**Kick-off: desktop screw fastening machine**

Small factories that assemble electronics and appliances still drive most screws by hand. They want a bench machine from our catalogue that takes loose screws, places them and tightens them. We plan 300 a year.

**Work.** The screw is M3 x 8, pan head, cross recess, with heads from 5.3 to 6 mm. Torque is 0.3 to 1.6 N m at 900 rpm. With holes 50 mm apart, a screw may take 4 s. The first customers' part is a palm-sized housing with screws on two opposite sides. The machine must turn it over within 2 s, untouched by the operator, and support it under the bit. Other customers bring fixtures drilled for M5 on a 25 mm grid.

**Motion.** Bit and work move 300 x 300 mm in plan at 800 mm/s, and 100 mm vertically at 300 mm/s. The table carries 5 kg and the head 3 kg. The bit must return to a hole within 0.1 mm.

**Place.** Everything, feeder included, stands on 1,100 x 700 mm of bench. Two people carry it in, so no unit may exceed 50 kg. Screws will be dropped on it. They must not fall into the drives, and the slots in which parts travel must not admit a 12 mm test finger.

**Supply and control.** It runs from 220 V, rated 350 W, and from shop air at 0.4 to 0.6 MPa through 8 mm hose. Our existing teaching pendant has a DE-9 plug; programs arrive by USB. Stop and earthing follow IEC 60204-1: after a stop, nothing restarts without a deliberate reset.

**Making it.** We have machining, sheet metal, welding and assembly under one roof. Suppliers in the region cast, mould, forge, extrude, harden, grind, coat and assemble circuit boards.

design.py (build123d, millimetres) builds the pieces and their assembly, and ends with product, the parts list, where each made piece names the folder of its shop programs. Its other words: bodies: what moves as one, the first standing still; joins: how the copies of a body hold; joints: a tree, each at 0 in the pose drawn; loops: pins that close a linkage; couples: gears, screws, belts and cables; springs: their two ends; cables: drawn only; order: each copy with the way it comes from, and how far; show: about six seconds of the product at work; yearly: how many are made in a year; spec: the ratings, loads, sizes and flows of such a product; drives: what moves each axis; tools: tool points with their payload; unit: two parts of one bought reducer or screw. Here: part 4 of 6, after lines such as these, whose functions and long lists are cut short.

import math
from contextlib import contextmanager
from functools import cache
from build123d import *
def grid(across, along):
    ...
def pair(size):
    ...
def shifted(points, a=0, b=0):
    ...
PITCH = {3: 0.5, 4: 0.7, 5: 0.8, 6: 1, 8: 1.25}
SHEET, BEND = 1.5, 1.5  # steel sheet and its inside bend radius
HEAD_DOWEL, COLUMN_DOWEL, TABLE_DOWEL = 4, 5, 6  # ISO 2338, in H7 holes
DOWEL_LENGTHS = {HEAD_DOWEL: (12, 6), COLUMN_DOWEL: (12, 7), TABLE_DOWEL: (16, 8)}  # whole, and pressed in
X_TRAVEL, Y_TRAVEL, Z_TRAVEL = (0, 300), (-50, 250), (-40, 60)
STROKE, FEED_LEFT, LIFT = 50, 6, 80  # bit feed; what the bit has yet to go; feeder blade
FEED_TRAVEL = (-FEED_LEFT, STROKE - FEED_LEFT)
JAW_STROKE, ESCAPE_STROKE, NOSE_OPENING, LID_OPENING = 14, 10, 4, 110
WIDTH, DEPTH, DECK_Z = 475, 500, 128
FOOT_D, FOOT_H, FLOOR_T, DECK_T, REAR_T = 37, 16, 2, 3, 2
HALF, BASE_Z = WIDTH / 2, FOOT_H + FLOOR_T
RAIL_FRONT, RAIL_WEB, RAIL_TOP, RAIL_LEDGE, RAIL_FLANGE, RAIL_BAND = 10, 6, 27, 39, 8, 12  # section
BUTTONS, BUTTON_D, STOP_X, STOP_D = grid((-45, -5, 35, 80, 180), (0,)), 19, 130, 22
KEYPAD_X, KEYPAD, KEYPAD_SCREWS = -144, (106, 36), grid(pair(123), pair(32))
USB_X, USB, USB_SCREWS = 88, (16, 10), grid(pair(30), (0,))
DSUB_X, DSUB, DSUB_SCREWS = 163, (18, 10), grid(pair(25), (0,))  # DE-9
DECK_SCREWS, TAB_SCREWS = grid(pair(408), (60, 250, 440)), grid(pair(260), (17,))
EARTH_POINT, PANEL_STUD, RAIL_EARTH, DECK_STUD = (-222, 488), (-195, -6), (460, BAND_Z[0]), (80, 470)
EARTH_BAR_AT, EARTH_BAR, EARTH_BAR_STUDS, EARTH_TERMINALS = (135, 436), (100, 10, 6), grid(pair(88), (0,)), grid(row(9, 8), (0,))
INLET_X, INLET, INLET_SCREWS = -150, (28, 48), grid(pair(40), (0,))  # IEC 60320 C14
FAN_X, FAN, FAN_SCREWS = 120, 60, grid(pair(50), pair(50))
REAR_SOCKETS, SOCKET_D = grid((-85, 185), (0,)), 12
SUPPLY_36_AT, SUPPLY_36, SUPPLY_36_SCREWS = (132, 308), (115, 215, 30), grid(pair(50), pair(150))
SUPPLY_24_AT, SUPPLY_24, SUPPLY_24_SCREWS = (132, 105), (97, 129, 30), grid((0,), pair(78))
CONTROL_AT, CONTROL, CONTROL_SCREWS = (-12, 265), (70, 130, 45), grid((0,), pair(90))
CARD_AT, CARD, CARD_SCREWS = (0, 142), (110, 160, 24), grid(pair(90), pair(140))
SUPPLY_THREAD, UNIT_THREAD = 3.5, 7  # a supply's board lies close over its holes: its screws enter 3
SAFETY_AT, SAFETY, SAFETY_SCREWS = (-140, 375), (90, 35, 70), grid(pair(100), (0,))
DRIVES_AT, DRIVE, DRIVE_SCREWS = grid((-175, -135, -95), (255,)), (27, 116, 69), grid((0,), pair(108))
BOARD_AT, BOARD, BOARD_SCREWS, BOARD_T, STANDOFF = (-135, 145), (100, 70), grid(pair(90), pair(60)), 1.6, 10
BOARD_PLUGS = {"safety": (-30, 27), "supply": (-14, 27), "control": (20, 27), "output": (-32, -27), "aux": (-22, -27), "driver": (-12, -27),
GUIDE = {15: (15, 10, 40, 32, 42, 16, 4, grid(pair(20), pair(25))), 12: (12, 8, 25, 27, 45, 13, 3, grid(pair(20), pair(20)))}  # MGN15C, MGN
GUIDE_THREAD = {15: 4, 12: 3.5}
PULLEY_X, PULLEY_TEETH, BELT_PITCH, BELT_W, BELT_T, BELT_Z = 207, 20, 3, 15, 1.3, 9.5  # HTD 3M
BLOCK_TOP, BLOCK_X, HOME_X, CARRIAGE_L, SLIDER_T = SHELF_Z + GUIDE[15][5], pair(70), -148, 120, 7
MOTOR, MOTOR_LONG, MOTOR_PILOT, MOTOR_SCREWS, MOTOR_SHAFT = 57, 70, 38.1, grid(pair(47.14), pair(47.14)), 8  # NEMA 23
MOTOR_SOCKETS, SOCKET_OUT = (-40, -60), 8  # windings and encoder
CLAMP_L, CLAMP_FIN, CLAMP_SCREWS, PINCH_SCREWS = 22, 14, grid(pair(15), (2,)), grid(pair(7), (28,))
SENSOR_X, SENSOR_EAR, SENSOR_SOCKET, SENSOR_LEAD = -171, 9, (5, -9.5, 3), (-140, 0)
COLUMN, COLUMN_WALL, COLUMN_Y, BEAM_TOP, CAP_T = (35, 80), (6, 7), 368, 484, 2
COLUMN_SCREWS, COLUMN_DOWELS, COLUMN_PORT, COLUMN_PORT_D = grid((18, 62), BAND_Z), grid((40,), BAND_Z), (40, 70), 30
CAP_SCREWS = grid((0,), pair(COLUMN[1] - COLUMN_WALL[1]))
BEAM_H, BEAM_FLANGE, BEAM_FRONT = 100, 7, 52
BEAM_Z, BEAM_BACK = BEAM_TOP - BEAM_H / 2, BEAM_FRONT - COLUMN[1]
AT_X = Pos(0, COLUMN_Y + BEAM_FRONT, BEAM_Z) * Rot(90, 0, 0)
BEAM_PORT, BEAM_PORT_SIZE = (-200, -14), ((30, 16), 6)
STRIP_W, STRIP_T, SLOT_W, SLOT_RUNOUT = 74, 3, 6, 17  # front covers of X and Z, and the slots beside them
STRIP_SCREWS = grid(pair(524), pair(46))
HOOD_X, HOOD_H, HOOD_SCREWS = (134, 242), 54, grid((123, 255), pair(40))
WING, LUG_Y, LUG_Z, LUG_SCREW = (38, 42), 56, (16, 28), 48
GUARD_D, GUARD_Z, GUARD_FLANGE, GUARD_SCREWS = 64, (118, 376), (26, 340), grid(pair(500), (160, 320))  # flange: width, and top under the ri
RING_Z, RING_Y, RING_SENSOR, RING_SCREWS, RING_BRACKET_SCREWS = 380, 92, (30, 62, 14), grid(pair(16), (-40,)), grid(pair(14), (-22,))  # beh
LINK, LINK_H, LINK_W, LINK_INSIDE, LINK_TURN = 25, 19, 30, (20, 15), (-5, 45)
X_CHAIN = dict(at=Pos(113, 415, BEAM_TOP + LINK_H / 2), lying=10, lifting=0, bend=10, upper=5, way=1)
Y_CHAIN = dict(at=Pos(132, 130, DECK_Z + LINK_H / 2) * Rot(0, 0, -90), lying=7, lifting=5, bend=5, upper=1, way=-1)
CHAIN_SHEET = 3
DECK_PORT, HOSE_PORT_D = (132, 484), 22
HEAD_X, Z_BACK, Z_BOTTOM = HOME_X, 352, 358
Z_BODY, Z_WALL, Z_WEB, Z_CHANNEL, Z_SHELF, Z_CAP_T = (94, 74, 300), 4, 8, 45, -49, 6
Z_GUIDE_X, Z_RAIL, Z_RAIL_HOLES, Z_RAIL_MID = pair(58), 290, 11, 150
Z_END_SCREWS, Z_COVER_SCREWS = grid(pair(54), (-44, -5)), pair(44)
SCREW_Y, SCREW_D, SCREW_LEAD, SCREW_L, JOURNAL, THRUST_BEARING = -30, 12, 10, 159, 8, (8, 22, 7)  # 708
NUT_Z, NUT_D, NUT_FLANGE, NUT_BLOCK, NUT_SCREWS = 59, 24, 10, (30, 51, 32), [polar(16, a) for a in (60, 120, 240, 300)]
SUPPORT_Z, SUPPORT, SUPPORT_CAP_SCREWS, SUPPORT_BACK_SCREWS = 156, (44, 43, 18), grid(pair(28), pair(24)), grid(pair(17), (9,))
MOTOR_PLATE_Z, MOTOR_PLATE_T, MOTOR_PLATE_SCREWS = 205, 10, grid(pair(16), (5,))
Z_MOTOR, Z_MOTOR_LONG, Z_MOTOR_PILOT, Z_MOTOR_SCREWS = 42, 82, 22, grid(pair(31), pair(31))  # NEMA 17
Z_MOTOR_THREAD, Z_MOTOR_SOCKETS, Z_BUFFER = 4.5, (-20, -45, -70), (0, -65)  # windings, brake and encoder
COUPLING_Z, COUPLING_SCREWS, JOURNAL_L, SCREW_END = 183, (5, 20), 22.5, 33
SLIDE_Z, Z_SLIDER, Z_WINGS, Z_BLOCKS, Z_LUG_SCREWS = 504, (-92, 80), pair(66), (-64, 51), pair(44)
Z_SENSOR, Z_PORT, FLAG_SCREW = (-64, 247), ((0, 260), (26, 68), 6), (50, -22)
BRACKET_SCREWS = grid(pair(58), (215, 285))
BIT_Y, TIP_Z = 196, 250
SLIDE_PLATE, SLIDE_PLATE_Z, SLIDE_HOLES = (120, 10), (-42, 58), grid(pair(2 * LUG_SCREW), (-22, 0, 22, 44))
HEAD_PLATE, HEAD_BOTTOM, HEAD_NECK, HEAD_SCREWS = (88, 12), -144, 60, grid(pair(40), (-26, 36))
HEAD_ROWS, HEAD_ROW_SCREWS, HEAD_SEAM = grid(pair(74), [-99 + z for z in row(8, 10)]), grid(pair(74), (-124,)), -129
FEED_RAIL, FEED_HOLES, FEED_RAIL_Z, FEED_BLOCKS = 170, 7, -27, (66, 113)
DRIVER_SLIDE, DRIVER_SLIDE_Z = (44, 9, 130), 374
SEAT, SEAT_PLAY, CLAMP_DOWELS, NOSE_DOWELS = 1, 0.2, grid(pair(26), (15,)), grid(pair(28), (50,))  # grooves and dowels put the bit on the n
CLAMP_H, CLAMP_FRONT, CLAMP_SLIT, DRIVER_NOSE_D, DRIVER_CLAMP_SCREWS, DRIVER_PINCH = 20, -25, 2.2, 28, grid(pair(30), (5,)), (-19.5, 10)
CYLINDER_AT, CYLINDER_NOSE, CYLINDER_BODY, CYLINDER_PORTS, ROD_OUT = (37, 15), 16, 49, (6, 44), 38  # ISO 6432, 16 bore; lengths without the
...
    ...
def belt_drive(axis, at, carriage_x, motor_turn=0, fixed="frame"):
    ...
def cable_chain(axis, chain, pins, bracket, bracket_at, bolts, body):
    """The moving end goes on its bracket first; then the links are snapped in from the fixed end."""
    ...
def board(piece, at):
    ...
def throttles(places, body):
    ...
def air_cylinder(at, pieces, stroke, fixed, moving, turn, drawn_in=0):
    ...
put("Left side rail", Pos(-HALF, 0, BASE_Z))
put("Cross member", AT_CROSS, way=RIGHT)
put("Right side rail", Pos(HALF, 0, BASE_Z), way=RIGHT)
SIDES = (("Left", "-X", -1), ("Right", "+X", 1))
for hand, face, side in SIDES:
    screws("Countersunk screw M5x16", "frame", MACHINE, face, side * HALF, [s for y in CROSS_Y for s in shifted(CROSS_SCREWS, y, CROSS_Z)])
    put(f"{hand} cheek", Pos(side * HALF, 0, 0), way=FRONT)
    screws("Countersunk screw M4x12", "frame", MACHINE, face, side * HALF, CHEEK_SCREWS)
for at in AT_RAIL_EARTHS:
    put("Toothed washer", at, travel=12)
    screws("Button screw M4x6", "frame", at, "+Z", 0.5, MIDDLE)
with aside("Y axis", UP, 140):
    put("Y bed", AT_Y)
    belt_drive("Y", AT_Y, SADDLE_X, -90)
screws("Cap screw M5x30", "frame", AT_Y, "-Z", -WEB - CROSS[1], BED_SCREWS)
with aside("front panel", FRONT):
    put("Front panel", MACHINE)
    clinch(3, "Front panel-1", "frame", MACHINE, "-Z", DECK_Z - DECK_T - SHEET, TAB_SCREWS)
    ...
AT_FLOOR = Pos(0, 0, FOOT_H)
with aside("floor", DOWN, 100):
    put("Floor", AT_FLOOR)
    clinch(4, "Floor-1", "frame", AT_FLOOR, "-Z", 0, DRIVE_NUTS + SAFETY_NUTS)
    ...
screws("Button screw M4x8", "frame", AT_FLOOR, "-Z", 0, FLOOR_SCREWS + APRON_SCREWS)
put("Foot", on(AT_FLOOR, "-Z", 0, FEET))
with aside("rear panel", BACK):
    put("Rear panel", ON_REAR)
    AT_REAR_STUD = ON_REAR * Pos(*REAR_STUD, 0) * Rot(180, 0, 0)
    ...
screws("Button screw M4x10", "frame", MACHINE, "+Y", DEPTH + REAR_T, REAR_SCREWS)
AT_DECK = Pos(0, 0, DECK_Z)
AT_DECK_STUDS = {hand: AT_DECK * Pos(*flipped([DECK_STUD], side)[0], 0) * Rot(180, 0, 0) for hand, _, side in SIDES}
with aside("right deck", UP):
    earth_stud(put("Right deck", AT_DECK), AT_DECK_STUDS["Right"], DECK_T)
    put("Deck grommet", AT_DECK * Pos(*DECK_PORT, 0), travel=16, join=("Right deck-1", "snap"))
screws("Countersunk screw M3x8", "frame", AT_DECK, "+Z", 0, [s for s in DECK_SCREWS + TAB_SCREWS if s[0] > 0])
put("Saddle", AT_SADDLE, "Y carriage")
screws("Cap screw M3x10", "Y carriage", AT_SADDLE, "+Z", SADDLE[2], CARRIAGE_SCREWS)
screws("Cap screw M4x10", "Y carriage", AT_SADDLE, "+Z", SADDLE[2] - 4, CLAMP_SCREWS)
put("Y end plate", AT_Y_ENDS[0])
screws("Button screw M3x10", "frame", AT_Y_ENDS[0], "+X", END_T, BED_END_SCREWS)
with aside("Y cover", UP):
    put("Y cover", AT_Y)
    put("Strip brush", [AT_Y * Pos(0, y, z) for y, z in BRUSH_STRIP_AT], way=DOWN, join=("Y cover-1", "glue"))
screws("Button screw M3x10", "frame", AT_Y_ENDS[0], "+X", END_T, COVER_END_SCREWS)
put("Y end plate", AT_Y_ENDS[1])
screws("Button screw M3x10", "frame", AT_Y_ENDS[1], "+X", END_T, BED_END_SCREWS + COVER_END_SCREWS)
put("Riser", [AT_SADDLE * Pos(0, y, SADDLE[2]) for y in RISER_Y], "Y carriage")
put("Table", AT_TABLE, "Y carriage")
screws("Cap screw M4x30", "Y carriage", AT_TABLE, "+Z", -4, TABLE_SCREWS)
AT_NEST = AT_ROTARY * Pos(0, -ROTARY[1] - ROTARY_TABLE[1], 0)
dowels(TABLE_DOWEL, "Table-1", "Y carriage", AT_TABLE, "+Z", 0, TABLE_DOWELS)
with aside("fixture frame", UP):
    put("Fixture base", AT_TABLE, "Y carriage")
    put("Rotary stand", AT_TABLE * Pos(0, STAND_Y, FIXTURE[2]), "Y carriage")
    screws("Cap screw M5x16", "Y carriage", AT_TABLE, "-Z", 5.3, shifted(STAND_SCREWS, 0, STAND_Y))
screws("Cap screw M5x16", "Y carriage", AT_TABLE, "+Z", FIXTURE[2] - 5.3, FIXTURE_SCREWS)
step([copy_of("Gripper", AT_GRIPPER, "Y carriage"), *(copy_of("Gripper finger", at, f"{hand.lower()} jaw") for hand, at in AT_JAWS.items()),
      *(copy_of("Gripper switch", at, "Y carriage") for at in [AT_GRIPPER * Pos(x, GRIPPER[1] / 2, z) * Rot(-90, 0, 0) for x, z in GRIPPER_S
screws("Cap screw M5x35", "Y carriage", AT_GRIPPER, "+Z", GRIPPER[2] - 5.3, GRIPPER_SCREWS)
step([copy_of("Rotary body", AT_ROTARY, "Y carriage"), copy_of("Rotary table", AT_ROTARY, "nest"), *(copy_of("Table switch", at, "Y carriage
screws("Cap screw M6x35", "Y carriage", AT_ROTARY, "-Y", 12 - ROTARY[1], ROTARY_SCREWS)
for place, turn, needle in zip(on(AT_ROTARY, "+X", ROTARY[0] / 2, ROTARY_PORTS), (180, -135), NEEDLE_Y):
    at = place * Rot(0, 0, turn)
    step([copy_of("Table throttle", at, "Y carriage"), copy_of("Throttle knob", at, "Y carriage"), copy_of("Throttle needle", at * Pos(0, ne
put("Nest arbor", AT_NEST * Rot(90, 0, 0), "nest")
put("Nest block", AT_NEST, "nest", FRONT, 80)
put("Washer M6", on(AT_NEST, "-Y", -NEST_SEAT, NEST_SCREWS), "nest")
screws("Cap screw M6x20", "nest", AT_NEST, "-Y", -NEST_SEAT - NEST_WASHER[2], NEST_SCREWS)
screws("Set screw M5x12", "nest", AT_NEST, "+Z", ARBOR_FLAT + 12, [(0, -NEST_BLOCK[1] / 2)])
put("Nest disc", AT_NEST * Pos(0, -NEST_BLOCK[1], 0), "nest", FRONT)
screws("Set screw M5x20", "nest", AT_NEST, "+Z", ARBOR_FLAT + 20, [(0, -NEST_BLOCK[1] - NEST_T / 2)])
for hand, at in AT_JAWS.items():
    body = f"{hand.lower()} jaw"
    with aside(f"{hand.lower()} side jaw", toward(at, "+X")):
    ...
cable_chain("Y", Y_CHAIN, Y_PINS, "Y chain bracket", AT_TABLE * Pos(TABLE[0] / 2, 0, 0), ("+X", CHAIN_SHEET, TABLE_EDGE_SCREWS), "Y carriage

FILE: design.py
# ---- Bridge
for hand, face, side in SIDES:
    at = Pos(side * COLUMN_X, COLUMN_Y, 0)
    dowels(COLUMN_DOWEL, f"{hand} side rail-1", "frame", Pos(0, COLUMN_Y, 0), face, side * HALF, COLUMN_DOWELS)
    put(f"{hand} column", at, way=WAYS[face])
    put("Cap screw M6x16", on(at, face, side * (COLUMN_WALL[0] - COLUMN[0] / 2), COLUMN_SCREWS))
    if side < 0:
        put("Cable bush 30", on(Pos(0, COLUMN_Y, 0), "+X", RAIL_WEB - HALF, [COLUMN_PORT]), path=[(20, 0, 0), (32, 20, 0), (0, 0, 120)], join=("Left side rail-1", "press"))
        AT_X_SLIDER = AT_X * Pos(HOME_X, 0, BLOCK_TOP)
        with aside("X axis", RIGHT, 60):
            put("Beam", AT_X)
            belt_drive("X", AT_X, HOME_X)
            put("X slider", AT_X_SLIDER, "X carriage")
            screws("Cap screw M3x10", "X carriage", AT_X_SLIDER, "+Z", SLIDER_T, CARRIAGE_SCREWS)
            screws("Cap screw M4x10", "X carriage", AT_X_SLIDER, "+Z", SLIDER_T - 4, CLAMP_SCREWS)
    put("Cap screw M5x16", on(at, face, side * (COLUMN_WALL[0] - COLUMN[0] / 2), BEAM_BOLTS))
    cap = at * Pos(0, COLUMN[1] / 2, COLUMN_TOP) * Rot(0, 0, 90 - 90 * side)
    put("Column cap", cap)
    screws("Button screw M3x8", "frame", cap, "+Z", CAP_T, shifted(CAP_SCREWS, 7))
AT_STRIP = AT_X * Pos(0, 0, BEAM_FRONT)
put("Beam cover", AT_STRIP)

screws("Countersunk screw M3x8", "frame", AT_STRIP, "+Z", STRIP_T, STRIP_SCREWS)
put("Motor hood", AT_X * Pos(0, 0, BEAM_BACK), way=BACK)
screws("Button screw M3x6", "frame", AT_X, "-Z", BEAM_BACK - SHEET, HOOD_SCREWS)
AT_RING_BRACKET = Pos(COLUMN_X, COLUMN_Y + COLUMN[1], RING_Z)
AT_RING = AT_RING_BRACKET * Pos(0, RING_Y, 0)
with aside("ring sensor", BACK):
    clinch(4, put("Sensor bracket", AT_RING_BRACKET), "frame", AT_RING, "-Z", -CHAIN_SHEET, RING_SCREWS)
    put("Ring sensor", AT_RING)
    screws("Cap screw M4x20", "frame", AT_RING, "+Z", RING_SENSOR[2], RING_SCREWS)
screws("Button screw M4x10", "frame", AT_RING_BRACKET, "+Y", CHAIN_SHEET, RING_BRACKET_SCREWS)

# ---- Z axis
AT_Z = Pos(HEAD_X, Z_BACK, Z_BOTTOM)
AT_SCREW = AT_Z * Pos(0, SCREW_Y, 0)
AT_NUT, AT_SUPPORT, AT_MOTOR_PLATE, AT_COUPLING = (AT_SCREW * Pos(0, 0, z) for z in (NUT_Z, SUPPORT_Z, MOTOR_PLATE_Z, COUPLING_Z))
upright = lambda x, y, z: Plane((HEAD_X + x, y, z), x_dir=UP, z_dir=FRONT).location
with aside("Z axis", FRONT):
    put("Z body", AT_Z, "X carriage")
    with aside("screw drive", FRONT):
        step([copy_of("Ball screw", AT_SUPPORT * Pos(0, 0, SCREW_SHOULDER), "Z rotor"), copy_of("Ball nut", AT_NUT, "Z slide")], UP)
        put("Nut block", AT_NUT, "Z slide", travel=150)
        screws("Button screw M4x16", "Z slide", AT_NUT, "-Z", -NUT_FLANGE, NUT_SCREWS)
        with aside("screw support", UP):
            put("Bearing block", AT_SUPPORT, "X carriage")
            for k in range(2):
                put_unit(AT_SUPPORT * Pos(0, 0, SCREW_SHOULDER + k * THRUST_BEARING[2]), [("Screw bearing outer", "X carriage"), ("Screw bearing inner", "Z rotor")])
            put("Bearing cap", AT_SUPPORT * Pos(0, 0, SUPPORT[2]), "X carriage")
            screws("Cap screw M3x8", "X carriage", AT_SUPPORT, "+Z", SUPPORT[2] + 3, SUPPORT_CAP_SCREWS)  # tightened crosswise to 0.2 N m, with thread lock
        put("Screw collar", AT_SUPPORT * Pos(0, 0, SUPPORT[2]), "Z rotor")
        put("Lock nut", AT_SUPPORT * Pos(0, 0, SUPPORT[2] + 4), "Z rotor")
        with aside("Z motor", UP):
            put_unit(AT_MOTOR_PLATE * Pos(0, 0, MOTOR_PLATE_T) * Rot(180, 0, 0), [("Z motor", "X carriage"), ("Z rotor", "Z rotor")])
            put("Coupling", AT_COUPLING, "Z rotor", DOWN)
            screws("Set screw M4x8", "Z rotor", AT_COUPLING, "+X", 10, [(0, COUPLING_SCREWS[1])])
            put("Motor plate", AT_MOTOR_PLATE, "X carriage", DOWN)
            screws("Cap screw M3x12", "X carriage", AT_MOTOR_PLATE, "-Z", 2, Z_MOTOR_SCREWS)
        screws("Set screw M4x8", "Z rotor", AT_COUPLING, "+X", 10.5, [(0, COUPLING_SCREWS[0])])
    screws("Countersunk screw M4x16", "X carriage", AT_Z, "+Y", 0, Z_BACK_SCREWS)
    for x in Z_GUIDE_X:
        guide(12, "Z rail", Z_RAIL_HOLES, upright(x, Z_BACK + Z_SHELF, Z_BOTTOM + Z_RAIL_MID), [SLIDE_Z + z - Z_BOTTOM - Z_RAIL_MID for z in Z_BLOCKS], "X carriage", "Z slide", "+X")
put("Cap screw M5x12", on(AT_Z, "-Y", 5 - Z_WEB, Z_MOUNT_SCREWS), "X carriage", travel=80)
AT_Z_SLIDER = upright(0, Z_BACK + Z_SHELF - GUIDE[12][5], SLIDE_Z)
put("Z slider", AT_Z_SLIDER, "Z slide")
screws("Cap screw M3x10", "Z slide", AT_Z_SLIDER, "+Z", SLIDER_T, Z_SLIDER_SCREWS)
screws("Cap screw M4x10", "Z slide", AT_Z_SLIDER, "+Z", SLIDER_T - 4, Z_NUT_SCREWS)
AT_FLAG = Pos(HEAD_X + FLAG_SCREW[0], AT_Z_SLIDER.position.Y + FLAG_SCREW[1], SLIDE_Z + Z_WINGS[1])
put("Z flag", AT_FLAG, "Z slide")
screws("Button screw M3x6", "Z slide", AT_FLAG, "+Z", 1, MIDDLE)
AT_Z_SENSOR = AT_Z * Plane((Z_BODY[0] / 2, *Z_SENSOR), x_dir=UP, z_dir=RIGHT).location
put("Home sensor", AT_Z_SENSOR, "X carriage")
screws("Button screw M3x6", "X carriage", AT_Z_SENSOR, "+Z", 3, [(SENSOR_EAR, 0)])
for cap in (AT_Z * Pos(0, 0, Z_BODY[2]), AT_Z * Rot(0, 180, 0)):
    put("Z cap", cap, "X carriage")
    put("Buffer", on(cap, "-Z", 0, [Z_BUFFER]), "X carriage", travel=14)
    screws("Countersunk screw M3x12", "X carriage", cap, "+Z", Z_CAP_T, Z_END_SCREWS)
AT_Z_STRIP = upright(0, Z_BACK - Z_BODY[1], Z_BOTTOM + Z_BODY[2] / 2)
put("Z cover", AT_Z_STRIP, "X carriage")
screws("Countersunk screw M3x8", "X carriage", AT_Z_STRIP, "+Z", STRIP_T, Z_STRIP_SCREWS)
cable_chain("X", X_CHAIN, X_PINS, "X chain bracket", AT_Z, ("+Y", CHAIN_SHEET, BRACKET_SCREWS), "X carriage")

# ---- Head
AT_SLIDE, AT_HEAD, AT_DRIVER_SLIDE = Pos(HEAD_X, SLIDE_BACK, SLIDE_Z), Pos(HEAD_X, HEAD_BACK, SLIDE_Z), Pos(HEAD_X, DRIVER_BACK, DRIVER_SLIDE_Z)
AT_CLAMP, AT_NOSE, AT_MOUNT = Pos(HEAD_X, BIT_Y, DRIVER_SLIDE_Z), Pos(HEAD_X, BIT_Y, TIP_Z), Pos(HEAD_X, BIT_Y, SLIDE_Z + SLIDE_PLATE_Z[1])
AT_DRIVER, AT_CYLINDER, AT_PUSH = AT_CLAMP * Pos(0, 0, CLAMP_H), AT_MOUNT * Pos(*CYLINDER_AT, MOUNT_T), AT_CLAMP * Pos(*CYLINDER_AT, 0)
put("Slide plate", AT_SLIDE, "Z slide", FRONT)
screws("Cap screw M5x16", "Z slide", AT_SLIDE, "-Y", 5 - SLIDE_PLATE[1], grid(pair(2 * LUG_SCREW), Z_LUG_SCREWS))
put("Head plate", AT_HEAD, "Z slide", FRONT)
screws("Cap screw M5x16", "Z slide", AT_HEAD, "-Y", 5.3 - HEAD_PLATE[1], HEAD_SCREWS)
screws("Button screw M4x8", "Z slide", AT_HEAD, "-Y", -HEAD_PLATE[1], HEAD_ROW_SCREWS)
dowels(HEAD_DOWEL, "Head plate-1", "Z slide", AT_HEAD, "-Z", HEAD_BOTTOM, shifted(NOSE_DOWELS, 0, BIT_Y - HEAD_BACK))
guide(12, "Feed rail", FEED_HOLES, upright(0, FEED_RAIL_Y, SLIDE_Z + FEED_RAIL_Z), [DRIVER_SLIDE_Z + z - SLIDE_Z - FEED_RAIL_Z for z in FEED_BLOCKS], "Z slide", "feed slide", "+X")
with aside("driver slide", FRONT):
    put("Driver slide", AT_DRIVER_SLIDE, "feed slide")
    dowels(HEAD_DOWEL, "Driver slide-1", "feed slide", AT_DRIVER_SLIDE, "-Y", -DRIVER_SLIDE[1], CLAMP_DOWELS)
    put("Driver clamp", AT_CLAMP, "feed slide", FRONT)
    put("Push block", AT_CLAMP, "feed slide", FRONT)
    screws("Cap screw M4x16", "feed slide", AT_DRIVER_SLIDE, "+Y", 0, DRIVER_CLAMP_SCREWS + PUSH_SCREWS)
    put("Cushion spring", AT_PUSH * Pos(0, 0, PUSH_Z[1]), "feed slide")  # spring and push rod give by up to 2 against the slide; they are one body with it
    put("Push rod", AT_PUSH * Pos(0, 0, PUSH_Z[1] + CUSHION), "feed slide", travel=80)
    for k in range(2):
        put("Nut M6", AT_PUSH * Pos(0, 0, PUSH_Z[0] - 5.2 * k) * Rot(180, 0, 0), "feed slide")
screws("Cap screw M3x8", "feed slide", AT_DRIVER_SLIDE, "-Y", 3 - DRIVER_SLIDE[1], FEED_BLOCK_SCREWS)
with aside("feed cylinder", UP):
    put("Cylinder mount", AT_MOUNT, "Z slide")
    put("Cable bush 13", on(AT_MOUNT, "+Z", MOUNT_T, [TUBE_GUIDE]), "Z slide", travel=16, join=("Cylinder mount-1", "press"))
    air_cylinder(AT_CYLINDER, ("Cylinder", "Piston rod", "Reed switch"), STROKE, "Z slide", "feed slide", 50, FEED_LEFT)
screws("Cap screw M4x16", "Z slide", AT_MOUNT, "+Z", MOUNT_T - 4, MOUNT_SCREWS)
with aside("driver", UP, 200):
    put_unit(AT_DRIVER, [("Driver", "feed slide"), ("Driver nose", "feed slide"), ("Driver plug", "feed slide"), ("Driver chuck", "spindle"), ("Chuck magnet", "spindle")])
    put("Bit", AT_DRIVER, "spindle", DOWN, join=("Chuck magnet-1", "magnet"))
screws("Cap screw M4x30", "feed slide", AT_CLAMP, "-X", -18.5, [DRIVER_PINCH])
JOINS.append(["Driver clamp-1", "Driver nose-1", "clamp"])
AT_NOSE_BRACKET = AT_NOSE * Pos(0, 0, BRACKET_Z)
AT_NOSE_JAWS = {"front": AT_NOSE, "rear": AT_NOSE * Rot(0, 0, 180)}
with aside("nose", DOWN, 120):
    put("Nose body", AT_NOSE, "Z slide")
    put("Bit bush", AT_NOSE * Pos(0, 0, BUSH_Z), "Z slide", join=("Nose body-1", "press"))
    put("Tube stub", AT_NOSE * ON_INLET * Pos(0, 0, INLET_MOUTH - STUB_SEAT), "Z slide", join=("Nose body-1", "glue"))
    for hand, at in AT_NOSE_JAWS.items():
        put("Jaw spring", on(at, "-Y", 1.2 - NOSE_T / 2, [(0, JAW_SPRING_Z)]), "Z slide")
        jaw = put("Nose jaw", at, f"{hand} nose jaw", toward(at, "-Y"))
        put("Jaw pin", on(AT_NOSE, "-X", JAW_W / 2, [(toward(at, "-Y")[1] * JAW_PIVOT[0], JAW_PIVOT[1])]), f"{hand} nose jaw", travel=30, join=(jaw, "press"))
    put("Nose bracket", AT_NOSE_BRACKET, "Z slide")
    screws("Set screw M4x8", "Z slide", AT_NOSE_BRACKET, "-Y", -NOSE_FLAT - 8, [(0, BRACKET_T / 2)])
    put("Stop stud", AT_CLAMP * Pos(*STOP_STUD, -FEED_LEFT), "Z slide", travel=80)  # the depth stop: turned by its lower end, and locked by its nut
    put("Nut M6", AT_NOSE_BRACKET * Pos(*STOP_STUD, BRACKET_T), "Z slide")
screws("Cap screw M5x25", "Z slide", AT_NOSE_BRACKET, "-Z", 5.3, NOSE_BRACKET_SCREWS)
ON_BUNDLE = Pos(*BUNDLE_AT) * Rot(*BUNDLE_LEAN, 0)
put("Cable tie", [ON_BUNDLE * Pos(0, 0, z) for z in TIES], "X carriage", in_place="tied")

# ---- Air box
AT_AIR = Pos(-HALF - COLUMN[0], COLUMN_Y, AIR_Z)
AT_GAUGE, AT_PLUG, AT_REGULATOR = (AT_AIR * Pos(AIR_MID, 0, z) * Rot(90, 0, 0) for z in (GAUGE_Z, PLUG_Z, KNOB_Z))
with aside("air box", LEFT):
    put("Air box", AT_AIR)
    clinch(3, "Air box-1", "frame", AT_AIR, "-Y", AIR_BOX[1] - 2 * SHEET, AIR_LID_SCREWS)
    for place in on(AT_AIR, "+Z", AIR_BOX[2], grid(UNIONS_X, (UNION_Y,))):
        union(4, place)
    union(8, on(AT_AIR, "-Z", 0, [(UNIONS_X[0], UNION_Y)])[0])
    through_panel(["Round connector"], "Panel nut M12", on(AT_AIR, "-Z", 0, [(UNIONS_X[1], UNION_Y)])[0])
    through_panel(["Gauge", "Gauge dial", "Gauge needle"], "Gauge ring", AT_GAUGE)
    regulator(AT_REGULATOR, (0, 120, 0))
    put("Blanking plug", AT_PLUG, join=("Air box-1", "snap"))
put("Button screw M4x8", on(AT_AIR, "-X", -SHEET, AIR_SCREWS), travel=90)
put("Cable bush 22", on(AT_AIR, "-X", -SHEET, [AIR_PORT]), travel=14, join=("Left column-1", "press"))
AT_VALVES = on(AT_AIR, "-X", -SHEET, [VALVES_AT])[0]
put_unit(AT_VALVES, [("Valve island", "frame"), ("Dump valve", "frame")], travel=90)
screws("Cap screw M4x20", "frame", AT_VALVES, "+Z", 14, VALVE_SCREWS)
put("Air box cover", AT_AIR, way=LEFT, travel=90)
screws("Button screw M3x6", "frame", AT_AIR, "+Y", AIR_BOX[1], AIR_LID_SCREWS)

# ---- Left deck: it slides in under the table, a little raised, once all is wired
with aside("left deck", path=[(0, 0, 8), (0, -DEPTH - 60, 0)]):
    earth_stud(put("Left deck", AT_DECK), AT_DECK_STUDS["Left"], DECK_T)
screws("Countersunk screw M3x8", "frame", AT_DECK, "+Z", 0, [s for s in DECK_SCREWS + TAB_SCREWS if s[0] < 0])
AT_EARTH = AT_DECK * Pos(*EARTH_POINT, 0) * Rot(0, 0, -2)
put("Earthing lead", AT_EARTH)
screws("Button screw M4x8", "frame", AT_EARTH, "+Z", 1, MIDDLE)
AT_GUARD = Pos(0, COLUMN_Y + COLUMN[1], 0)
put("Rear guard", AT_GUARD, way=BACK, travel=80)
screws("Button screw M4x8", "frame", AT_GUARD, "+Y", SHEET, GUARD_SCREWS)

# ---- Feeder
AT_FEEDER = Pos(*FEEDER_AT, FEEDER_FOOT)
AT_SPINE, AT_FEEDER_BACK, AT_LID = AT_FEEDER * IN_FEEDER, AT_FEEDER * Pos(0, FEEDER[1], 0), AT_FEEDER * Pos(0, 0, FEEDER[2] + LID_GAP)
AT_TRACK, AT_FEEDER_BASE, AT_FEEDER_BOARD = AT_SPINE * ON_TRACK, AT_FEEDER * ON_FEEDER_BASE, AT_FEEDER * ON_FEEDER_WALL
AT_ESCAPE, AT_PANEL = AT_TRACK * Pos(-TRACK[0], 0, 0), AT_FEEDER * Pos(0, SHEET, PANEL_Z)
AT_LIFT, AT_BRUSH = AT_SPINE * Pos(LIFT_AT[0], 0, LIFT_Z), AT_TRACK * Pos(BRUSH_AT[0], SPINE_T, BRUSH_AT[1]) * Rot(90, 0, 0)
AT_PIN_CYLINDER, AT_FEEDER_VALVES = on(AT_ESCAPE, "+Y", ESCAPE_Y[1], [(SHUTTLE_X, SHUTTLE_Z)])[0], AT_FEEDER_BASE * Pos(*FEEDER_VALVES_AT, 0) * Rot(0, 0, 90)
AT_HINGES = [AT_FEEDER_BACK * Pos(x, 3, HINGE_Z) for x in HINGE_X]
AT_LID_SWITCH, AT_LID_ACTUATOR = AT_FEEDER * Pos(SHEET - FEEDER[0] / 2, *LID_SWITCH_AT), AT_LID * Pos(SHEET - FEEDER[0] / 2, LID_SWITCH_AT[0], 1 + LID_SWITCH[2] / 2)
with aside("feeder", RIGHT, 100):
    put("Feeder case", AT_FEEDER)
    put("Feeder front", AT_FEEDER, way=FRONT, join=("Feeder case-1", "weld"))  # TIG corner seams, ground flush
    put("Feeder back", AT_FEEDER_BACK, way=BACK, join=("Feeder case-1", "weld"))
    clinch(3, "Feeder back-1", "frame", AT_FEEDER_BACK, "-Y", -SHEET, [(x, HINGE_Z - z) for x, z in HINGE_HOLES])
    put("Standoff", on(AT_FEEDER_BOARD, "+Z", 0, BOARD_SCREWS), way=LEFT, join=("Feeder case-1", "press"))
    put("Feeder foot", on(AT_FEEDER, "+Z", 0, FEEDER_FEET), way=DOWN, join=("Feeder case-1", "glue"))
    put("Feeder panel", AT_PANEL, way=BACK, travel=30, join=("Feeder front-1", "glue"))
    put("Feeder display", AT_PANEL * Pos(DISPLAY_AT[0], 0, DISPLAY_AT[1]), way=BACK, travel=30, join=("Feeder panel-1", "glue"))
    board("Feeder board", AT_FEEDER_BOARD)
    put("Lid switch", AT_LID_SWITCH, way=RIGHT)
    screws("Button screw M3x6", "frame", AT_LID_SWITCH, "-X", -SHEET, LID_SWITCH_SCREWS)
    with aside("sorter", UP, 260):
        put("Spine", AT_SPINE)
        put("Feeder base", AT_FEEDER_BASE, way=DOWN)
        screws("Countersunk screw M5x16", "frame", AT_FEEDER_BASE, "-Z", -FEEDER_BASE[2], SPINE_SCREWS)
        with aside("lift cylinder", LEFT):
            put("Lift mount", AT_LIFT)
            air_cylinder(AT_LIFT * Pos(0, LIFT_AT[1], 0), ("Lift cylinder", "Lift rod", "Lift switch"), LIFT, "frame", "blade", -90)
            put("Lift link", AT_SPINE * Pos(LIFT_AT[0], 0, LIFT_LINK_Z), "blade", DOWN)
        screws("Countersunk screw M4x20", "frame", AT_LIFT, "-Y", 0, LIFT_MOUNT_SCREWS)
        put("Blade", AT_SPINE * Pos(0, -TRACK_W / 2, BLADE_TOP - LIFT), "blade", RIGHT)
        screws("Countersunk screw M3x16", "blade", AT_SPINE, "-Y", -(TRACK_W + BLADE[1]) / 2, shifted(LIFT_LINK_SCREWS, LIFT_AT[0], LIFT_LINK_Z))
        put("Blade post", AT_SPINE, way=RIGHT)
        put("Track post", AT_SPINE, way=RIGHT)
        put("Blade guide", AT_SPINE * Pos(0, -TRACK_W, 0), way=RIGHT)
        screws("Cap screw M4x25", "frame", AT_SPINE, "-Y", -TRACK_W - GUIDE_T, GUIDE_SCREWS)
        put("Track rail", AT_TRACK, way=RIGHT)
        put("Track spacer", on(AT_TRACK, "-Y", -TRACK_T, TRACK_SCREWS))
        put("Track rail", AT_TRACK * Pos(0, -TRACK_T - TRACK_GAP, 0), way=RIGHT)
        screws("Button screw M3x16", "frame", AT_TRACK, "-Y", -TRACK_W, TRACK_SCREWS)
        put_unit(AT_BRUSH, [("Brush motor", "frame"), ("Brush shaft", "brush")], LEFT)
        screws("Countersunk screw M3x16", "frame", AT_BRUSH, "+Z", SPINE_T, BRUSH_SCREWS)
        put("Brush", AT_BRUSH * Pos(0, 0, SPINE_T + 0.5), "brush", join=("Brush shaft-1", "press"))
        put("Track cover", AT_SPINE, way=RIGHT)
        screws("Button screw M3x16", "frame", AT_TRACK, "-Y", -TRACK_W, [COVER_SCREW])
        put("Track sensor", AT_TRACK * Pos(TRACK_SENSOR_AT[0], -TRACK_W, TRACK_SENSOR_AT[1]) * Rot(90, 0, 0))
        screws("Cap screw M3x16", "frame", AT_TRACK, "-Y", -TRACK_W - 8, [TRACK_SENSOR_AT])
        with aside("hopper", RIGHT, 60):
            put("Hopper", AT_SPINE)
            put("Hopper baffle", AT_SPINE * Pos(0, -TRACK_W - BAFFLE[0], 0), travel=80, join=("Hopper-1", "weld"))
        screws("Button screw M4x20", "frame", AT_SPINE, "-Y", -TRACK_W - HOPPER_T, HOPPER_SCREWS)
        with aside("escapement", toward(AT_TRACK, "-X")):
            put("Escapement housing", AT_ESCAPE)
            put("Outlet stub", on(AT_ESCAPE, "-Z", ESCAPE_Z[0] + STUB_SEAT, [OUTLET]), join=("Escapement housing-1", "glue"))
            put("Escapement slide", AT_ESCAPE * Pos(SHUTTLE_X, 0, SHUTTLE_Z), "escapement")
            put("Rod nut", on(AT_ESCAPE, "+Y", SHUTTLE_Y[1], [(SHUTTLE_X, SHUTTLE_Z)]), "escapement", toward(AT_TRACK))
            put_unit(AT_PIN_CYLINDER, [("Pin cylinder", "frame"), ("Pin rod", "escapement")])
            put("Escapement cap", AT_ESCAPE * Pos(0, 0, ESCAPE_Z[1]))
            screws("Cap screw M3x12", "frame", AT_ESCAPE, "+Z", ESCAPE_Z[1] + ESCAPE_CAP_T, ESCAPE_CAP_SCREWS)
            throttles(on(AT_ESCAPE, "+Z", ESCAPE_Z[1] + ESCAPE_CAP_T, [OUTLET]), "frame")
        screws("Cap screw M4x35", "frame", AT_ESCAPE, "-X", -ESCAPE, ESCAPE_SCREWS)
        put_unit(AT_FEEDER_VALVES, [("Feeder valves", "frame"), ("Feeder dump valve", "frame")], LEFT)
        screws("Cap screw M4x20", "frame", AT_FEEDER_VALVES, "+Z", 14, VALVE_SCREWS)
    screws("Button screw M4x8", "frame", AT_FEEDER, "-Z", 0, FEEDER_FLOOR_SCREWS)
    AT_FEEDER_PORTS = dict(zip(FEEDER_PORTS, on(AT_FEEDER_BACK, "+Y", 0, list(FEEDER_PORTS.values()))))
    through_panel(["Round connector"], "Panel nut M12", AT_FEEDER_PORTS["socket"])
    regulator(AT_FEEDER_PORTS["regulator"], (0, -33, 0), (0, 0, 200))
    union(8, AT_FEEDER_PORTS["air"])
    put("Cable bush 13", AT_FEEDER_PORTS["tube"], travel=14, join=("Feeder back-1", "press"))
    put("Lid buffer", [AT_FEEDER * Pos(x, 0, FEEDER[2]) for x in LID_BUFFERS], travel=20, join=("Feeder front-1", "glue"))
    with aside("lid", UP):
        put("Feeder lid", AT_LID, "lid")
        for _, face, side in SIDES:
            put("Lid end", AT_LID * Pos(side * (FEEDER[0] - SHEET) / 2, 0, 0), "lid", WAYS[face], join=("Feeder lid-1", "weld"))
        clinch(3, "Feeder lid-1", "lid", AT_LID, "-Y", FEEDER[1] - SHEET, shifted(HINGE_HOLES, 0, -LID_GAP / 2))
        put("Lid window", AT_LID, "lid", (0, 0.7071, -0.7071), join=("Feeder lid-1", "glue"))
        put("Lid actuator", AT_LID_ACTUATOR, "lid", DOWN, join=("Lid end-1", "glue"))  # should it come off, the switch opens
    for at in AT_HINGES:
        put_unit(at, [("Hinge leaf", "frame"), ("Hinge flap", "lid")], BACK)
        screws("Button screw M3x6", "frame", at, "+Y", -1.5, [(x, -z) for x, z in HINGE_SCREWS])
        screws("Button screw M3x6", "lid", at, "+Y", -1.5, HINGE_SCREWS)


# ======== Pieces
# Front panel, feeder case and lid, and the sawn ends of the profiles are too large to tumble: their cut edges are brushed to R0.3 at the bench before coating
def made(material, finish, *names):
    return {name: {"folder": name.lower().replace(" ", "_"), "material": material, "finish": finish} for name in names}


def unit(name, material, finish, grams=None, threads=None):
    return {"bought": name, "material": material, "finish": finish, **({"grams": grams} if grams else {}), **({"threads": threads} if threads else {})}


def threads(face, level, points, d, depth, pitch=None, male=False):
    return [{"male": male, "d": d, "pitch": pitch or PITCH[d], "from": list(s.position), "to": list((s * Pos(0, 0, -depth)).position)} for s in spots(face, level, points)]


def stem(d, length, pitch=None):
    return threads("+Z", 0, MIDDLE, d, length, pitch, male=True)


def panel_nut(d, pitch, height, material="brass", finish="chrome"):
    return unit(f"panel nut M{d}x{pitch}", material, finish, threads=threads("+Z", height, MIDDLE, d, height, pitch))


SILVER, WHITE, BLACK, BLUE = "#e4e6e9 anodised", "#f1f2f4 paint", "#17181a plastic", "#2f6fd0 plastic"
GUIDE_15, GUIDE_12, CHAIN = "linear guide MGN15C", "linear guide MGN12H", "cable chain 15 x 20, pitch 25, with snap-open crossbars"
BELT_MOTOR, Z_STEPPER = "closed-loop stepper motor 57, 1.2 N m, 36 V 3 A, 1000-line encoder", "closed-loop stepper motor 42, 0.45 N m, 36 V 1.7 A, encoder and 24 V power-off brake"
DRIVER = "electric screwdriver with brushless motor 32 V 50 W, 0.3 to 1.6 N m, 900 rpm, planetary gears, clutch and magnet chuck"
AIR_CYLINDER, LIFT_CYLINDER = (f"air cylinder ISO 6432, 16 bore, {stroke} stroke, with two reed switches" for stroke in (STROKE, LIFT))
PIN_CYLINDER = "pin air cylinder, 10 bore, 10 stroke, single-acting with return spring"
VALVES = "manifold with three double-solenoid 5/2 air valves and a 3/2 soft-start dump valve, 24 V 1 W, silencers and port plugs"
FEEDER_VALVES = "manifold with three 5/2 solenoid air valves and a 3/2 dump valve, 24 V 1 W, silencers and port plugs"
ROTARY_UNIT, GRIPPER_UNIT = "rotary air cylinder with table, size 20, 180 degrees, with two reed switches", "wide parallel gripper air cylinder, 16 bore, with two reed switches"
GEAR_MOTOR, HINGE = "gear motor 25 mm, 24 V 2 W, 120 rpm", "torque hinge 36 mm, 0.8 N m, with 110 degree stop"
STANDARD = {"Cap": "ISO4762", "Button": "ISO7380", "Countersunk": "ISO10642", "Set": "ISO4026"}
PIECES = {
    **made("aluminium 6063-T6", SILVER, "Left side rail", "Right side rail", "Cross member", "Y bed", "Y cover", "Left column", "Right column", "Beam", "Beam cover", "X slider", "Z body", "Z cover", "Z slider"),
    **made("aluminium 6061-T6", SILVER, "Left cheek", "Right cheek", "Saddle", "Riser", "Table", "End stop", "Belt clamp", "Z cap", "Nut block", "Bearing block", "Motor plate", "Slide plate", "Head plate", "Driver slide",
           "Driver clamp", "Push block", "Cylinder mount", "Nose bracket", "Fixture base", "Rotary stand", "Side jaw", "Jaw rest", "Feeder base", "Lift link", "Lift mount"),
    **made("aluminium 6061-T6", "#6f7270 anodised", "Spine", "Blade post", "Track post", "Track cover", "Escapement cap"),
    **made("aluminium 5052-H32", SILVER, "Y end plate", "Column cap", "X chain bracket", "Y chain bracket", "Sensor bracket", "Rear guard"),
    **made("aluminium 5052-H32", "#d3d6da anodised", "Left deck", "Right deck"),
    **made("steel DC01", WHITE, "Floor", "Front panel", "Rear panel", "Motor hood", "Air box", "Air box cover", "Feeder case", "Feeder front", "Feeder back", "Feeder lid", "Lid end"),
    **made("mild steel S235", "zinc steel", "Idler plate", "Clamp plate", "Bearing cap"),
    **made("stainless steel 304", "stainless steel", "Z flag", "Hopper", "Hopper baffle"),
    **made("stainless steel 420", "stainless steel", "Blade", "Track rail"),
    **made("stainless steel 303", "stainless steel", "Idler spacer", "Screw collar", "Push rod", "Track spacer", "Tube stub", "Outlet stub"),
    **made("case-hardening steel 16MnCr5", "nickel", "Nose body", "Nose jaw", "Escapement housing", "Escapement slide"),
    **made("free-cutting steel 11SMnPb30", "blackened steel", "Nest arbor"),
    **made("spring steel", "steel", "Cushion spring", "Jaw spring"),
    **made("phenolic laminate", "#d8601c plastic", "Nest block", "Nest disc"),
    **made("acetal (POM)", "white plastic", "Blade guide"),
    **made("acrylic", "#0f74c8 plastic", "Feeder panel"),
    **made("acrylic", "#2a6496 plastic", "Lid window"),
    **made("FR4", "green plastic", "Interface board", "Feeder board"),

    **{name: {"bought": f"{STANDARD[name.split()[0]]} {name.split()[2]}"} for name in PLACES if " screw M" in name},
    **{name: {"bought": part} for name, part in {"Clinch nut M3": "CLINCH M3", "Clinch nut M4": "CLINCH M4", "Standoff": "STANDOFF M3x10", "Earth stud": "STUD M4x10", "Bar stud": "STUD M4x16", "Washer M4": "ISO7089 M4", "Washer M6": "ISO7089 M6", "Rod nut": "ISO4035 M4", "Nut M6": "ISO4032 M6", "Earth nut": "ISO4032 M4", "Lock nut": "ISO4035 M8x1",
       "Dowel 4": "ISO2338 4x12", "Dowel 5": "ISO2338 5x12", "Dowel 6": "ISO2338 6x16", "Stop stud": "ROD M6x55", "Idler bearing outer": "BEARING 686", "Idler bearing inner": "BEARING 686", "Feeder foot": "FOOT 20x10"}.items()},
    **{f"Diamond pin {d}": unit(f"diamond locating pin {d} x {length}, hardened and ground, with collar and press-fit shank p6", "steel", "steel") for d, (length, _) in DOWEL_LENGTHS.items()},
    "Toothed washer": unit("toothed lock washer M4", "steel", "zinc steel"),
    "Jaw pin": unit("coiled spring pin ISO 8750 2.5 x 14", "spring steel", "steel"),
    "Lid buffer": unit("self-adhesive rubber edge buffer 16 x 12", "rubber", "black rubber"),
    "Shim": unit("shim washer 6 x 8 x 1", "steel", "steel"),
    "Foot": unit("rubber foot 37 x 16 with M8 stud", "rubber", "black rubber", threads=stem(8, 10)),
    "Buffer": unit("polyurethane buffer 16 x 12, 90 Shore A, with M4 stud", "TPU", BLACK, threads=stem(4, 6)),
    "Bit bush": unit("wrapped plain bush 4 x 5.5 x 10, PTFE-lined", "phosphor bronze", "bronze"),
    "Cable tie": unit("cable tie 3.6", "PA6", "white plastic"),
    "Deck grommet": unit("rubber grommet 22 with six holes", "rubber", "black rubber"),
    "Earth bar": unit("brass earth terminal bar, 9 ways", "brass", "brass"),
    "Panel nut M12": panel_nut(12, 1, 3), "Panel nut M16": panel_nut(16, 1, 4), "Panel nut M19": panel_nut(19, 1, 4), "Panel nut M22": panel_nut(22, 1.5, 4, "PA6", BLACK), "Nose nut": panel_nut(16, 1.5, 5, "steel", "zinc steel"),
    "Gauge ring": panel_nut(40, 1.5, 4), "Regulator ring": panel_nut(30, 1.5, 7, "PA6", BLACK),
    "Guide rail 15": unit(GUIDE_15, "steel", "steel", 480), "Guide block 15": unit(GUIDE_15, "steel", "steel", 60, threads("+Z", GUIDE[15][5], GUIDE[15][7], 3, GUIDE_THREAD[15])),
    "Z rail": unit(GUIDE_12, "steel", "steel", 188), "Feed rail": unit(GUIDE_12, "steel", "steel", 110), "Guide block 12": unit(GUIDE_12, "steel", "steel", 54, threads("+Z", GUIDE[12][5], GUIDE[12][7], 3, GUIDE_THREAD[12])),
    "Belt motor": unit(BELT_MOTOR, "steel", "black paint", 620), "Belt rotor": unit(BELT_MOTOR, "steel", "steel", 180),
    "Z motor": unit(Z_STEPPER, "steel", "black paint", 480, threads("+Z", 0, Z_MOTOR_SCREWS, 3, Z_MOTOR_THREAD)), "Z rotor": unit(Z_STEPPER, "steel", "steel", 70),
    "Pulley": unit("timing pulley HTD 3M, 20 teeth, 15 wide, 8 bore", "aluminium", "aluminium", threads=threads("+X", 9, [(0, PULLEY_SCREW_Z)], 4, 5)),
    "Idler": unit("toothed idler pulley HTD 3M, 20 teeth, 15 wide, with seats for two 686 bearings", "aluminium", "aluminium"),
    "Belt": unit("timing belt HTD 888-3M-15", "rubber", "black rubber"),
    "Home sensor": unit("slotted optical sensor 24 V with plug", "PBT", BLACK), "Ring sensor": unit("inductive ring sensor 24 V, 10.2 bore, with plug", "PBT", BLACK),
    "Ball screw": unit("ball screw 1210", "steel", "steel", threads=threads("+Z", JOURNAL_L, MIDDLE, JOURNAL, 7, 1, male=True)), "Ball nut": unit("ball screw 1210", "steel", "steel"),
    "Screw bearing outer": unit("angular contact ball bearing 708, 8 x 22 x 7", "steel", "steel"), "Screw bearing inner": unit("angular contact ball bearing 708, 8 x 22 x 7", "steel", "steel"),
    "Coupling": unit("flexible shaft coupling 20 x 25, bores 5 and 6", "aluminium", "aluminium", threads=threads("+X", 10, grid((0,), COUPLING_SCREWS), 4, 7)),
    "Chain link": unit(CHAIN, "PA6", BLACK), "Chain end": unit(CHAIN, "PA6", BLACK),
    "Driver": unit(DRIVER, "ABS", "#79b4e6 plastic", 380), "Driver nose": unit(DRIVER, "steel", "chrome", 75), "Driver chuck": unit(DRIVER, "steel", "blackened steel", 30), "Driver plug": unit(DRIVER, "PVC", BLACK, 15),
    "Chuck magnet": unit(DRIVER, "neodymium magnet", "nickel"),
    "Bit": unit("screwdriver bit PH1, 6.35 hexagon, 4 shank, 125 long", "steel", "steel"),
    **{piece: unit(name, "aluminium", "stainless steel", grams, stem(16, 16, 1.5) + threads("+X", 9.5, cylinder_ports(stroke), 5, 4.5))
       for piece, name, stroke, grams in (("Cylinder", AIR_CYLINDER, STROKE, 60), ("Lift cylinder", LIFT_CYLINDER, LIFT, 68))},
    **{piece: unit(name, "steel", "chrome", grams, threads("-Z", -ROD_OUT - stroke, MIDDLE, 6, 16, male=True)) for piece, name, stroke, grams in (("Piston rod", AIR_CYLINDER, STROKE, 28), ("Lift rod", LIFT_CYLINDER, LIFT, 35))},
    "Pin cylinder": unit(PIN_CYLINDER, "brass", "nickel", 28, stem(8, 7, 1)), "Pin rod": unit(PIN_CYLINDER, "steel", "chrome", 6, threads("-Z", -19, MIDDLE, 4, 12, male=True)),
    "Reed switch": unit(AIR_CYLINDER, "PA6", BLACK), "Lift switch": unit(LIFT_CYLINDER, "PA6", BLACK), "Table switch": unit(ROTARY_UNIT, "PA6", BLACK), "Gripper switch": unit(GRIPPER_UNIT, "PA6", BLACK),
    "Throttle": unit("air throttle M5 for 4 mm hose", "PBT", BLACK, threads=stem(5, 4)), "Throttle collar": unit("air throttle M5 for 4 mm hose", "POM", BLUE),
    "Table throttle": unit("air throttle M5 with lock knob", "PBT", BLACK, threads=stem(5, 4)), "Throttle knob": unit("air throttle M5 with lock knob", "POM", BLUE),
    "Throttle needle": unit("air throttle M5 with lock knob", "brass", "nickel"),
    "Rotary body": unit(ROTARY_UNIT, "aluminium", SILVER, 760, threads("+X", ROTARY[0] / 2, ROTARY_PORTS, 5, 4.5)),
    "Rotary table": unit(ROTARY_UNIT, "aluminium", SILVER, 230, threads("-Y", -ROTARY[1] - ROTARY_TABLE[1], TABLE_HOLES, 6, 9)),
    "Gripper": unit(GRIPPER_UNIT, "aluminium", SILVER, 300), "Gripper finger": unit(GRIPPER_UNIT, "steel", "steel", 70, threads("+X", FINGER[0], FINGER_SCREWS, 4, FINGER[0])),
    "Valve island": unit(VALVES, "aluminium", "aluminium", 270), "Dump valve": unit(VALVES, "aluminium", "aluminium", 50),
    "Feeder valves": unit(FEEDER_VALVES, "aluminium", "aluminium", 250), "Feeder dump valve": unit(FEEDER_VALVES, "aluminium", "aluminium", 50),
    "Gauge": unit("air pressure gauge 40, 1 MPa", "steel", "chrome", 60, stem(GAUGE_D, 12, 1.5)), "Gauge dial": unit("air pressure gauge 40, 1 MPa", "aluminium", "#dfe6f5 paint"), "Gauge needle": unit("air pressure gauge 40, 1 MPa", "aluminium", "black paint"),
    "Regulator": unit("relieving air pressure regulator 0.05 to 0.85 MPa", "PA6", BLACK, 160, threads("+Z", 7.5, MIDDLE, KNOB_D, 9, 1.5, male=True)),
    **{f"Cable bush {d}": unit(f"push-in cable bush {d}", "PA6", BLACK) for d in (TUBE_PORT, HOSE_PORT_D, COLUMN_PORT_D)},
    "Blanking plug": unit("snap-in blanking plug 12", "PA6", BLACK),
    **{f"Union {hose}": unit(f"bulkhead push-in air union for {hose} mm hose", "brass", "brass", threads=stem(thread, 14, 1)) for hose, (thread, _) in UNION.items()},
    **{f"Union collar {hose}": unit(f"bulkhead push-in air union for {hose} mm hose", "POM", "#24468c plastic") for hose in UNION},
    "Round connector": unit("keyed round connector M12, 8 pins, socket and plug", "zinc", "chrome", 18, stem(SOCKET_D, 10, 1)),
    "Brush motor": unit(GEAR_MOTOR, "steel", "zinc steel", 85, threads("+Z", 0, BRUSH_SCREWS, 3, 7)), "Brush shaft": unit(GEAR_MOTOR, "steel", "steel"),
    "Brush": unit("nylon wheel brush 28 x 9", "PA6", "white plastic"),
    "Track sensor": unit("convergent reflective optical sensor 24 V, range 1 to 5 mm", "PBT", BLACK),
    "Hinge leaf": unit(HINGE, "stainless steel", "stainless steel"), "Hinge flap": unit(HINGE, "stainless steel", "stainless steel"),
    "Push button": unit("metal push button 19, 24 V", "stainless steel", "stainless steel", 22, stem(BUTTON_D, 16, 1)),
    "Stop switch": unit("emergency stop switch 22, two closed contacts", "PA6", "#e8c020 plastic", 30, stem(STOP_D, 14, 1.5)), "Stop mushroom": unit("emergency stop switch 22, two closed contacts", "ABS", "#d42a2a plastic"),
    "Keypad": unit("keypad with 4-digit display, 24 V", "ABS", "#a9c0d8 plastic", 70, threads("+Z", -SHEET, KEYPAD_SCREWS, 3, 6)), "Keypad display": unit("keypad with 4-digit display, 24 V", "PC", "#23262b plastic"),
    "Mains switch": unit("rocker switch, two poles, 250 V 16 A", "PA6", BLACK), "Mains rocker": unit("rocker switch, two poles, 250 V 16 A", "PC", "#8e1f1c plastic"),
    "USB socket": unit("USB A panel socket", "PVC", BLACK, threads=threads("+Z", -SHEET, USB_SCREWS, 3, 6)),
    "Pendant socket": unit("D-sub DE-9 socket", "PBT", "#1f56b8 plastic", threads=threads("+Z", -SHEET, DSUB_SCREWS, 3, 6)),
    "Mains inlet": unit("mains inlet IEC C14 with 4 A fuse and filter", "PA6", BLACK, 70, threads("+Z", -REAR_T, INLET_SCREWS, 3, 7)),
    "Fan": unit("fan 60 x 15, 24 V 2 W", "PBT", BLACK, 35, threads("+Z", -REAR_T, FAN_SCREWS, 4, 15)),
    "Motor supply": unit("power supply 220 V to 36 V 9.7 A, with inrush limiter", "aluminium", "aluminium", 760, threads("-Z", 0, SUPPLY_36_SCREWS, 4, SUPPLY_THREAD)),
    "Logic supply": unit("power supply 220 V to 24 V 4.5 A", "aluminium", "aluminium", 340, threads("-Z", 0, SUPPLY_24_SCREWS, 3, SUPPLY_THREAD)),
    "Driver controller": unit("screwdriver controller, 220 V to 32 V 2 A", "ABS", BLACK, 400, threads("-Z", 0, CONTROL_SCREWS, 4, UNIT_THREAD)),
    "Motion card": unit("motion controller, 4 axes, 24 inputs, 16 outputs, 24 V", "aluminium", "aluminium", 350, threads("-Z", 0, CARD_SCREWS, 4, UNIT_THREAD)),
    "Safety relay": unit("safety relay 24 V 4 W, two channels, monitored reset, five doubled force-guided contacts 250 V 6 A, two of them opening 0.3 s late, with two input bridges", "PA6", "#e8c020 plastic", 200),
    "Stepper drive": unit("closed-loop stepper drive 24 to 50 V, 5 A", "aluminium", "black paint", 230),
    "Feeder display": unit("display module 2.8 inch, 24 V", "PC", "#2b2f36 plastic"),
    "Lid switch": unit("coded magnetic safety switch 36 x 26 x 13, 24 V, with actuator", "PBT", BLACK, threads=threads("-X", 0, LID_SWITCH_SCREWS, 3, 5.5)),
    "Lid actuator": unit("coded magnetic safety switch 36 x 26 x 13, 24 V, with actuator", "PBT", BLACK),
    "Strip brush": unit("strip brush 5 x 5 x 484 with nylon bristles 11 long", "aluminium", "aluminium"),
    "Earthing lead": unit("coiled earthing lead with eyelet", "PVC", "#5f9a24 plastic"),
}
PIECES["Nose bracket"]["threads"] = threads("-Z", 0, [STOP_STUD], 6, BRACKET_T)


# ======== Joints
def joint(name, kind, parent, child, at, axis, travel=None, **more):
    return {"name": name, "type": kind, "on": parent, "moves": child, "at": list(at.position), "axis": list(axis), **({"range": list(travel)} if travel else {}), **more}


def chain_joints(axis, chain, pins):
    return [joint(f"{axis} link {k + 1}", "hinge", f"{axis} link {k}" if k else "frame", f"{axis} link {k + 1}", pin, toward(pin, "-Y"), [(LINK_TURN[0] if k else 0) - turn, LINK_TURN[1] - turn], limp=True)
            for k, (pin, turn) in enumerate(zip(pins[chain["lying"] + 1:], chain_turns(chain, 0)))]


def chain_loop(axis, chain, pins):
    return {"between": [f"{axis} link {len(chain_turns(chain, 0))}", f"{axis} carriage"], "at": list(pins[-1].position), "axis": list(toward(pins[-1], "-Y"))}


def belt_joints(axis, at):
    return [joint(f"{axis} {name}", "hinge", "frame", f"{axis} {name}", at * Pos(x, 0, BELT_Z), toward(at)) for name, x in (("rotor", PULLEY_X), ("idler", -PULLEY_X))]


def belt_couples(axis, k):
    return [{"follows": f"{axis} rotor", "drive": axis, "ratio": -360 / (PULLEY_TEETH * BELT_PITCH), "between": [f"Pulley-{k}", f"Belt clamp-{k}"], "belt": f"Belt-{k}"},
            {"follows": f"{axis} idler", "drive": f"{axis} rotor", "between": [f"Idler-{k}", f"Pulley-{k}"], "belt": f"Belt-{k}"}]


def travel_to(x, y):
    """A move of X and Y with both chains rolling along; a few pins of each find their own angle."""
    move = {"X": x, "Y": y}
    for axis, chain, travel, free in (("X", X_CHAIN, x, (7, 8, 10)), ("Y", Y_CHAIN, y, (6, 9))):
        move.update({f"{axis} link {k}": now - drawn for k, (drawn, now) in enumerate(zip(chain_turns(chain, 0), chain_turns(chain, travel)), 1) if k not in free})
    return move


def run(path, seconds, **more):
    return [{"move": {**travel_to(*point), **more}, "seconds": seconds, "steady": True} for point in path]


WORK = (-HEAD_X, BIT_Y - AT_NEST.position.Y + NEST_BLOCK[1] + NEST_T / 2)  # the bit over the nest's disc
WORK_Z = AT_NEST.position.Z + NEST_LINE[0][1] + NOSE_GAP - TIP_Z  # there the stroke ends with the bit in a seated screw's recess
TO_WORK = [(50, 50), (100, 100), WORK]


def fasten(turns):
    return [{"move": {"Z": WORK_Z}, "seconds": 0.2},
            {"move": {"bit feed": FEED_TRAVEL[0], "spindle": 360 * turns, "front nose jaw": NOSE_OPENING, "rear nose jaw": NOSE_OPENING, "blade": LIFT, "escapement": 0}, "seconds": 0.7},
            {"move": {"bit feed": FEED_TRAVEL[1], "Z": Z_TRAVEL[1], "front nose jaw": 0, "rear nose jaw": 0, "blade": 0, "escapement": ESCAPE_STROKE, "brush": 120 * turns}, "seconds": 0.35}]


def jaws(travel):
    return {"move": {"left jaw": travel, "right jaw": travel}, "seconds": 0.2}


def cable(d, finish, *way, bend=4):
    """A name in the way is the body that carries what follows; three numbers are a corner, bent to so many diameters; six are a point and the heading there."""
    body, stops, through = "frame", [], []
    for item in way:
        if isinstance(item, str):
            body = item
        else:
            stops.append((body, Vector(*item[:3]), Vector(*item[3:])))
    for k, (body, here, heading) in enumerate(stops):
        back, ahead = here - stops[max(k - 1, 0)][1], stops[min(k + 1, len(stops) - 1)][1] - here
        if heading.length or not back.length or not ahead.length:
            marks = [(here, heading if heading.length else back + ahead)]
        else:
            room = [leg.length * (0.98 if n in (0, len(stops) - 1) or stops[n][2].length else 0.49) for leg, n in ((back, k - 1), (ahead, k + 1))]
            reach = min(max(bend * d * math.tan(math.radians(back.get_angle(ahead)) / 2), 2 * d), *room)
            marks = [(here - back.normalized() * reach, back), (here + ahead.normalized() * reach, ahead)]
        through += [[body, [round(v, 2) for v in point], [round(v, 3) for v in way.normalized()]] for point, way in marks]
    return {"d": d, "finish": finish, "through": through}


def heading(place, point, face, sign=1):
    return (*(place * Pos(*point)).position, *(sign * v for v in toward(place, face)))


def in_chain(axis, chain, pins, lane):
    """From the fixed end to the moving end, with a point in each link."""
    bodies = ["frame"] * (chain["lying"] + 1) + [f"{axis} link {k + 1}" for k in range(len(chain_turns(chain, 0)))] + [f"{axis} carriage"]
    inside = [item for body, pin in zip(bodies, pins) for item in (body, heading(pin, (LINK / 2, *lane), "+X"))]
    return [heading(pins[0], (-4, *lane), "+X"), *inside, heading(pins[-1], (LINK, *lane), "+X")]


def terminal(piece, size, x):
    return tuple((AT_UNITS[piece] * Pos(x, size[1] / 2 - 7, size[2] / 2)).position)


def rise(point, z):
    return [point, (*point[:2], z)]


def drop(point, z):
    return rise(point, z)[::-1]


on_36 = lambda x: terminal("Motor supply", SUPPLY_36, x)
on_24 = lambda x: terminal("Logic supply", SUPPLY_24, x)
on_control = lambda x: terminal("Driver controller", CONTROL, x)
on_card = lambda x: terminal("Motion card", CARD, x)
on_safety = lambda x, y: (SAFETY_AT[0] + x, SAFETY_AT[1] + y, BASE_Z + SAFETY[2] - 10)
on_bar = lambda k: (EARTH_BAR_AT[0] + EARTH_TERMINALS[k][0], EARTH_BAR_AT[1], BASE_Z + EARTH_BAR[2] + 3.5)
on_drive = lambda axis, y: (DRIVES_AT["XZY".index(axis)][0] + 3, DRIVES_AT[0][1] + y, BASE_Z + DRIVE[2])
on_board = lambda plug: tuple((AT_FLOOR * Pos(*BOARD_AT, 0) * Pos(*BOARD_PLUGS[plug], STANDOFF + BOARD_T)).position)
LOW, HIGH, LANE_X = 56, 110, -68  # wiring runs below the cross members, over the drives, and between drives and card
CORD, GREY, HOSE, CLEAR, RED, BROWN, NEUTRAL, EARTH = "black rubber", "#77797d plastic", "#f3f4f2 plastic", "clear", "#c0281e plastic", "#6b4226 plastic", "#2458b8 plastic", "#7fae2a plastic"
PORT_Y, BEAM_DUCT_Y = COLUMN_Y + COLUMN_PORT[0], COLUMN_Y + COLUMN_WINDOW[0][0]


def up_column(lane, z, y=BEAM_DUCT_Y):
    """From the console through the left column's port and up inside it."""
    x = lane[1] / 2 - COLUMN_X - 5
    return [(x, PORT_Y + lane[0], COLUMN_PORT[1] + lane[1]), (x, PORT_Y + lane[0], z - 120), (x, y, z)]


def to_port(point, lane, level):
    """From a terminal in the console to where it lines up with that port."""
    x, y, z = point[0], PORT_Y + lane[0], COLUMN_PORT[1] + lane[1]
    if level == HIGH:
        return [*rise(point, HIGH), (x, y, HIGH), (x, y, z)]
    if x > 2 * LANE_X + 35:
        return [*rise(point, LOW), (LANE_X, point[1] + 12, LOW), (LANE_X, y, z)]
    return [*rise(point, LOW), (-205, point[1], LOW), (-205, y, z)]


def to_head(start, lane, window_z, port, chain_lane):
    """On through the beam's duct, out of its top and into the X chain."""
    x, y = BEAM_PORT[0] - 2 + port[0], AT_X.position.Y - BEAM_PORT[1] + port[1]
    return [*start, *up_column(lane, window_z), (x, y, window_z), (x, y, BEAM_TOP + LINK_H / 2 + 2), *in_chain("X", X_CHAIN, X_PINS, chain_lane)]


def to_z_motor(k):
    """Through the window in the chain's bracket and the Z body, to a socket of the motor."""
    z = Z_BOTTOM + MOTOR_PLATE_Z + MOTOR_PLATE_T - Z_MOTOR_SOCKETS[k]
    return [(-112, 410, z + 2), (HEAD_X, 390, z), (HEAD_X, Z_BACK + SCREW_Y + Z_MOTOR / 2 + 2, z)]


def to_belt_motor(number, k):
    """The corner in front of a socket, and the socket."""
    return in_drive(PLACES["Belt motor"][number], *[(-MOTOR / 2 - out, 0, MOTOR_SOCKETS[k]) for out in (28, 2)])


def over_head(lane, z=630):
    """From the chain's end behind the Z body, and up its left edge through both ties."""
    a, b = BUNDLE_LANES[lane]
    return [(-125, 416 + b, z + a), (-200 + a, 384 + b, z - 6 + a), *(heading(ON_BUNDLE, (a, b, z), "+Z") for z in TIES)]
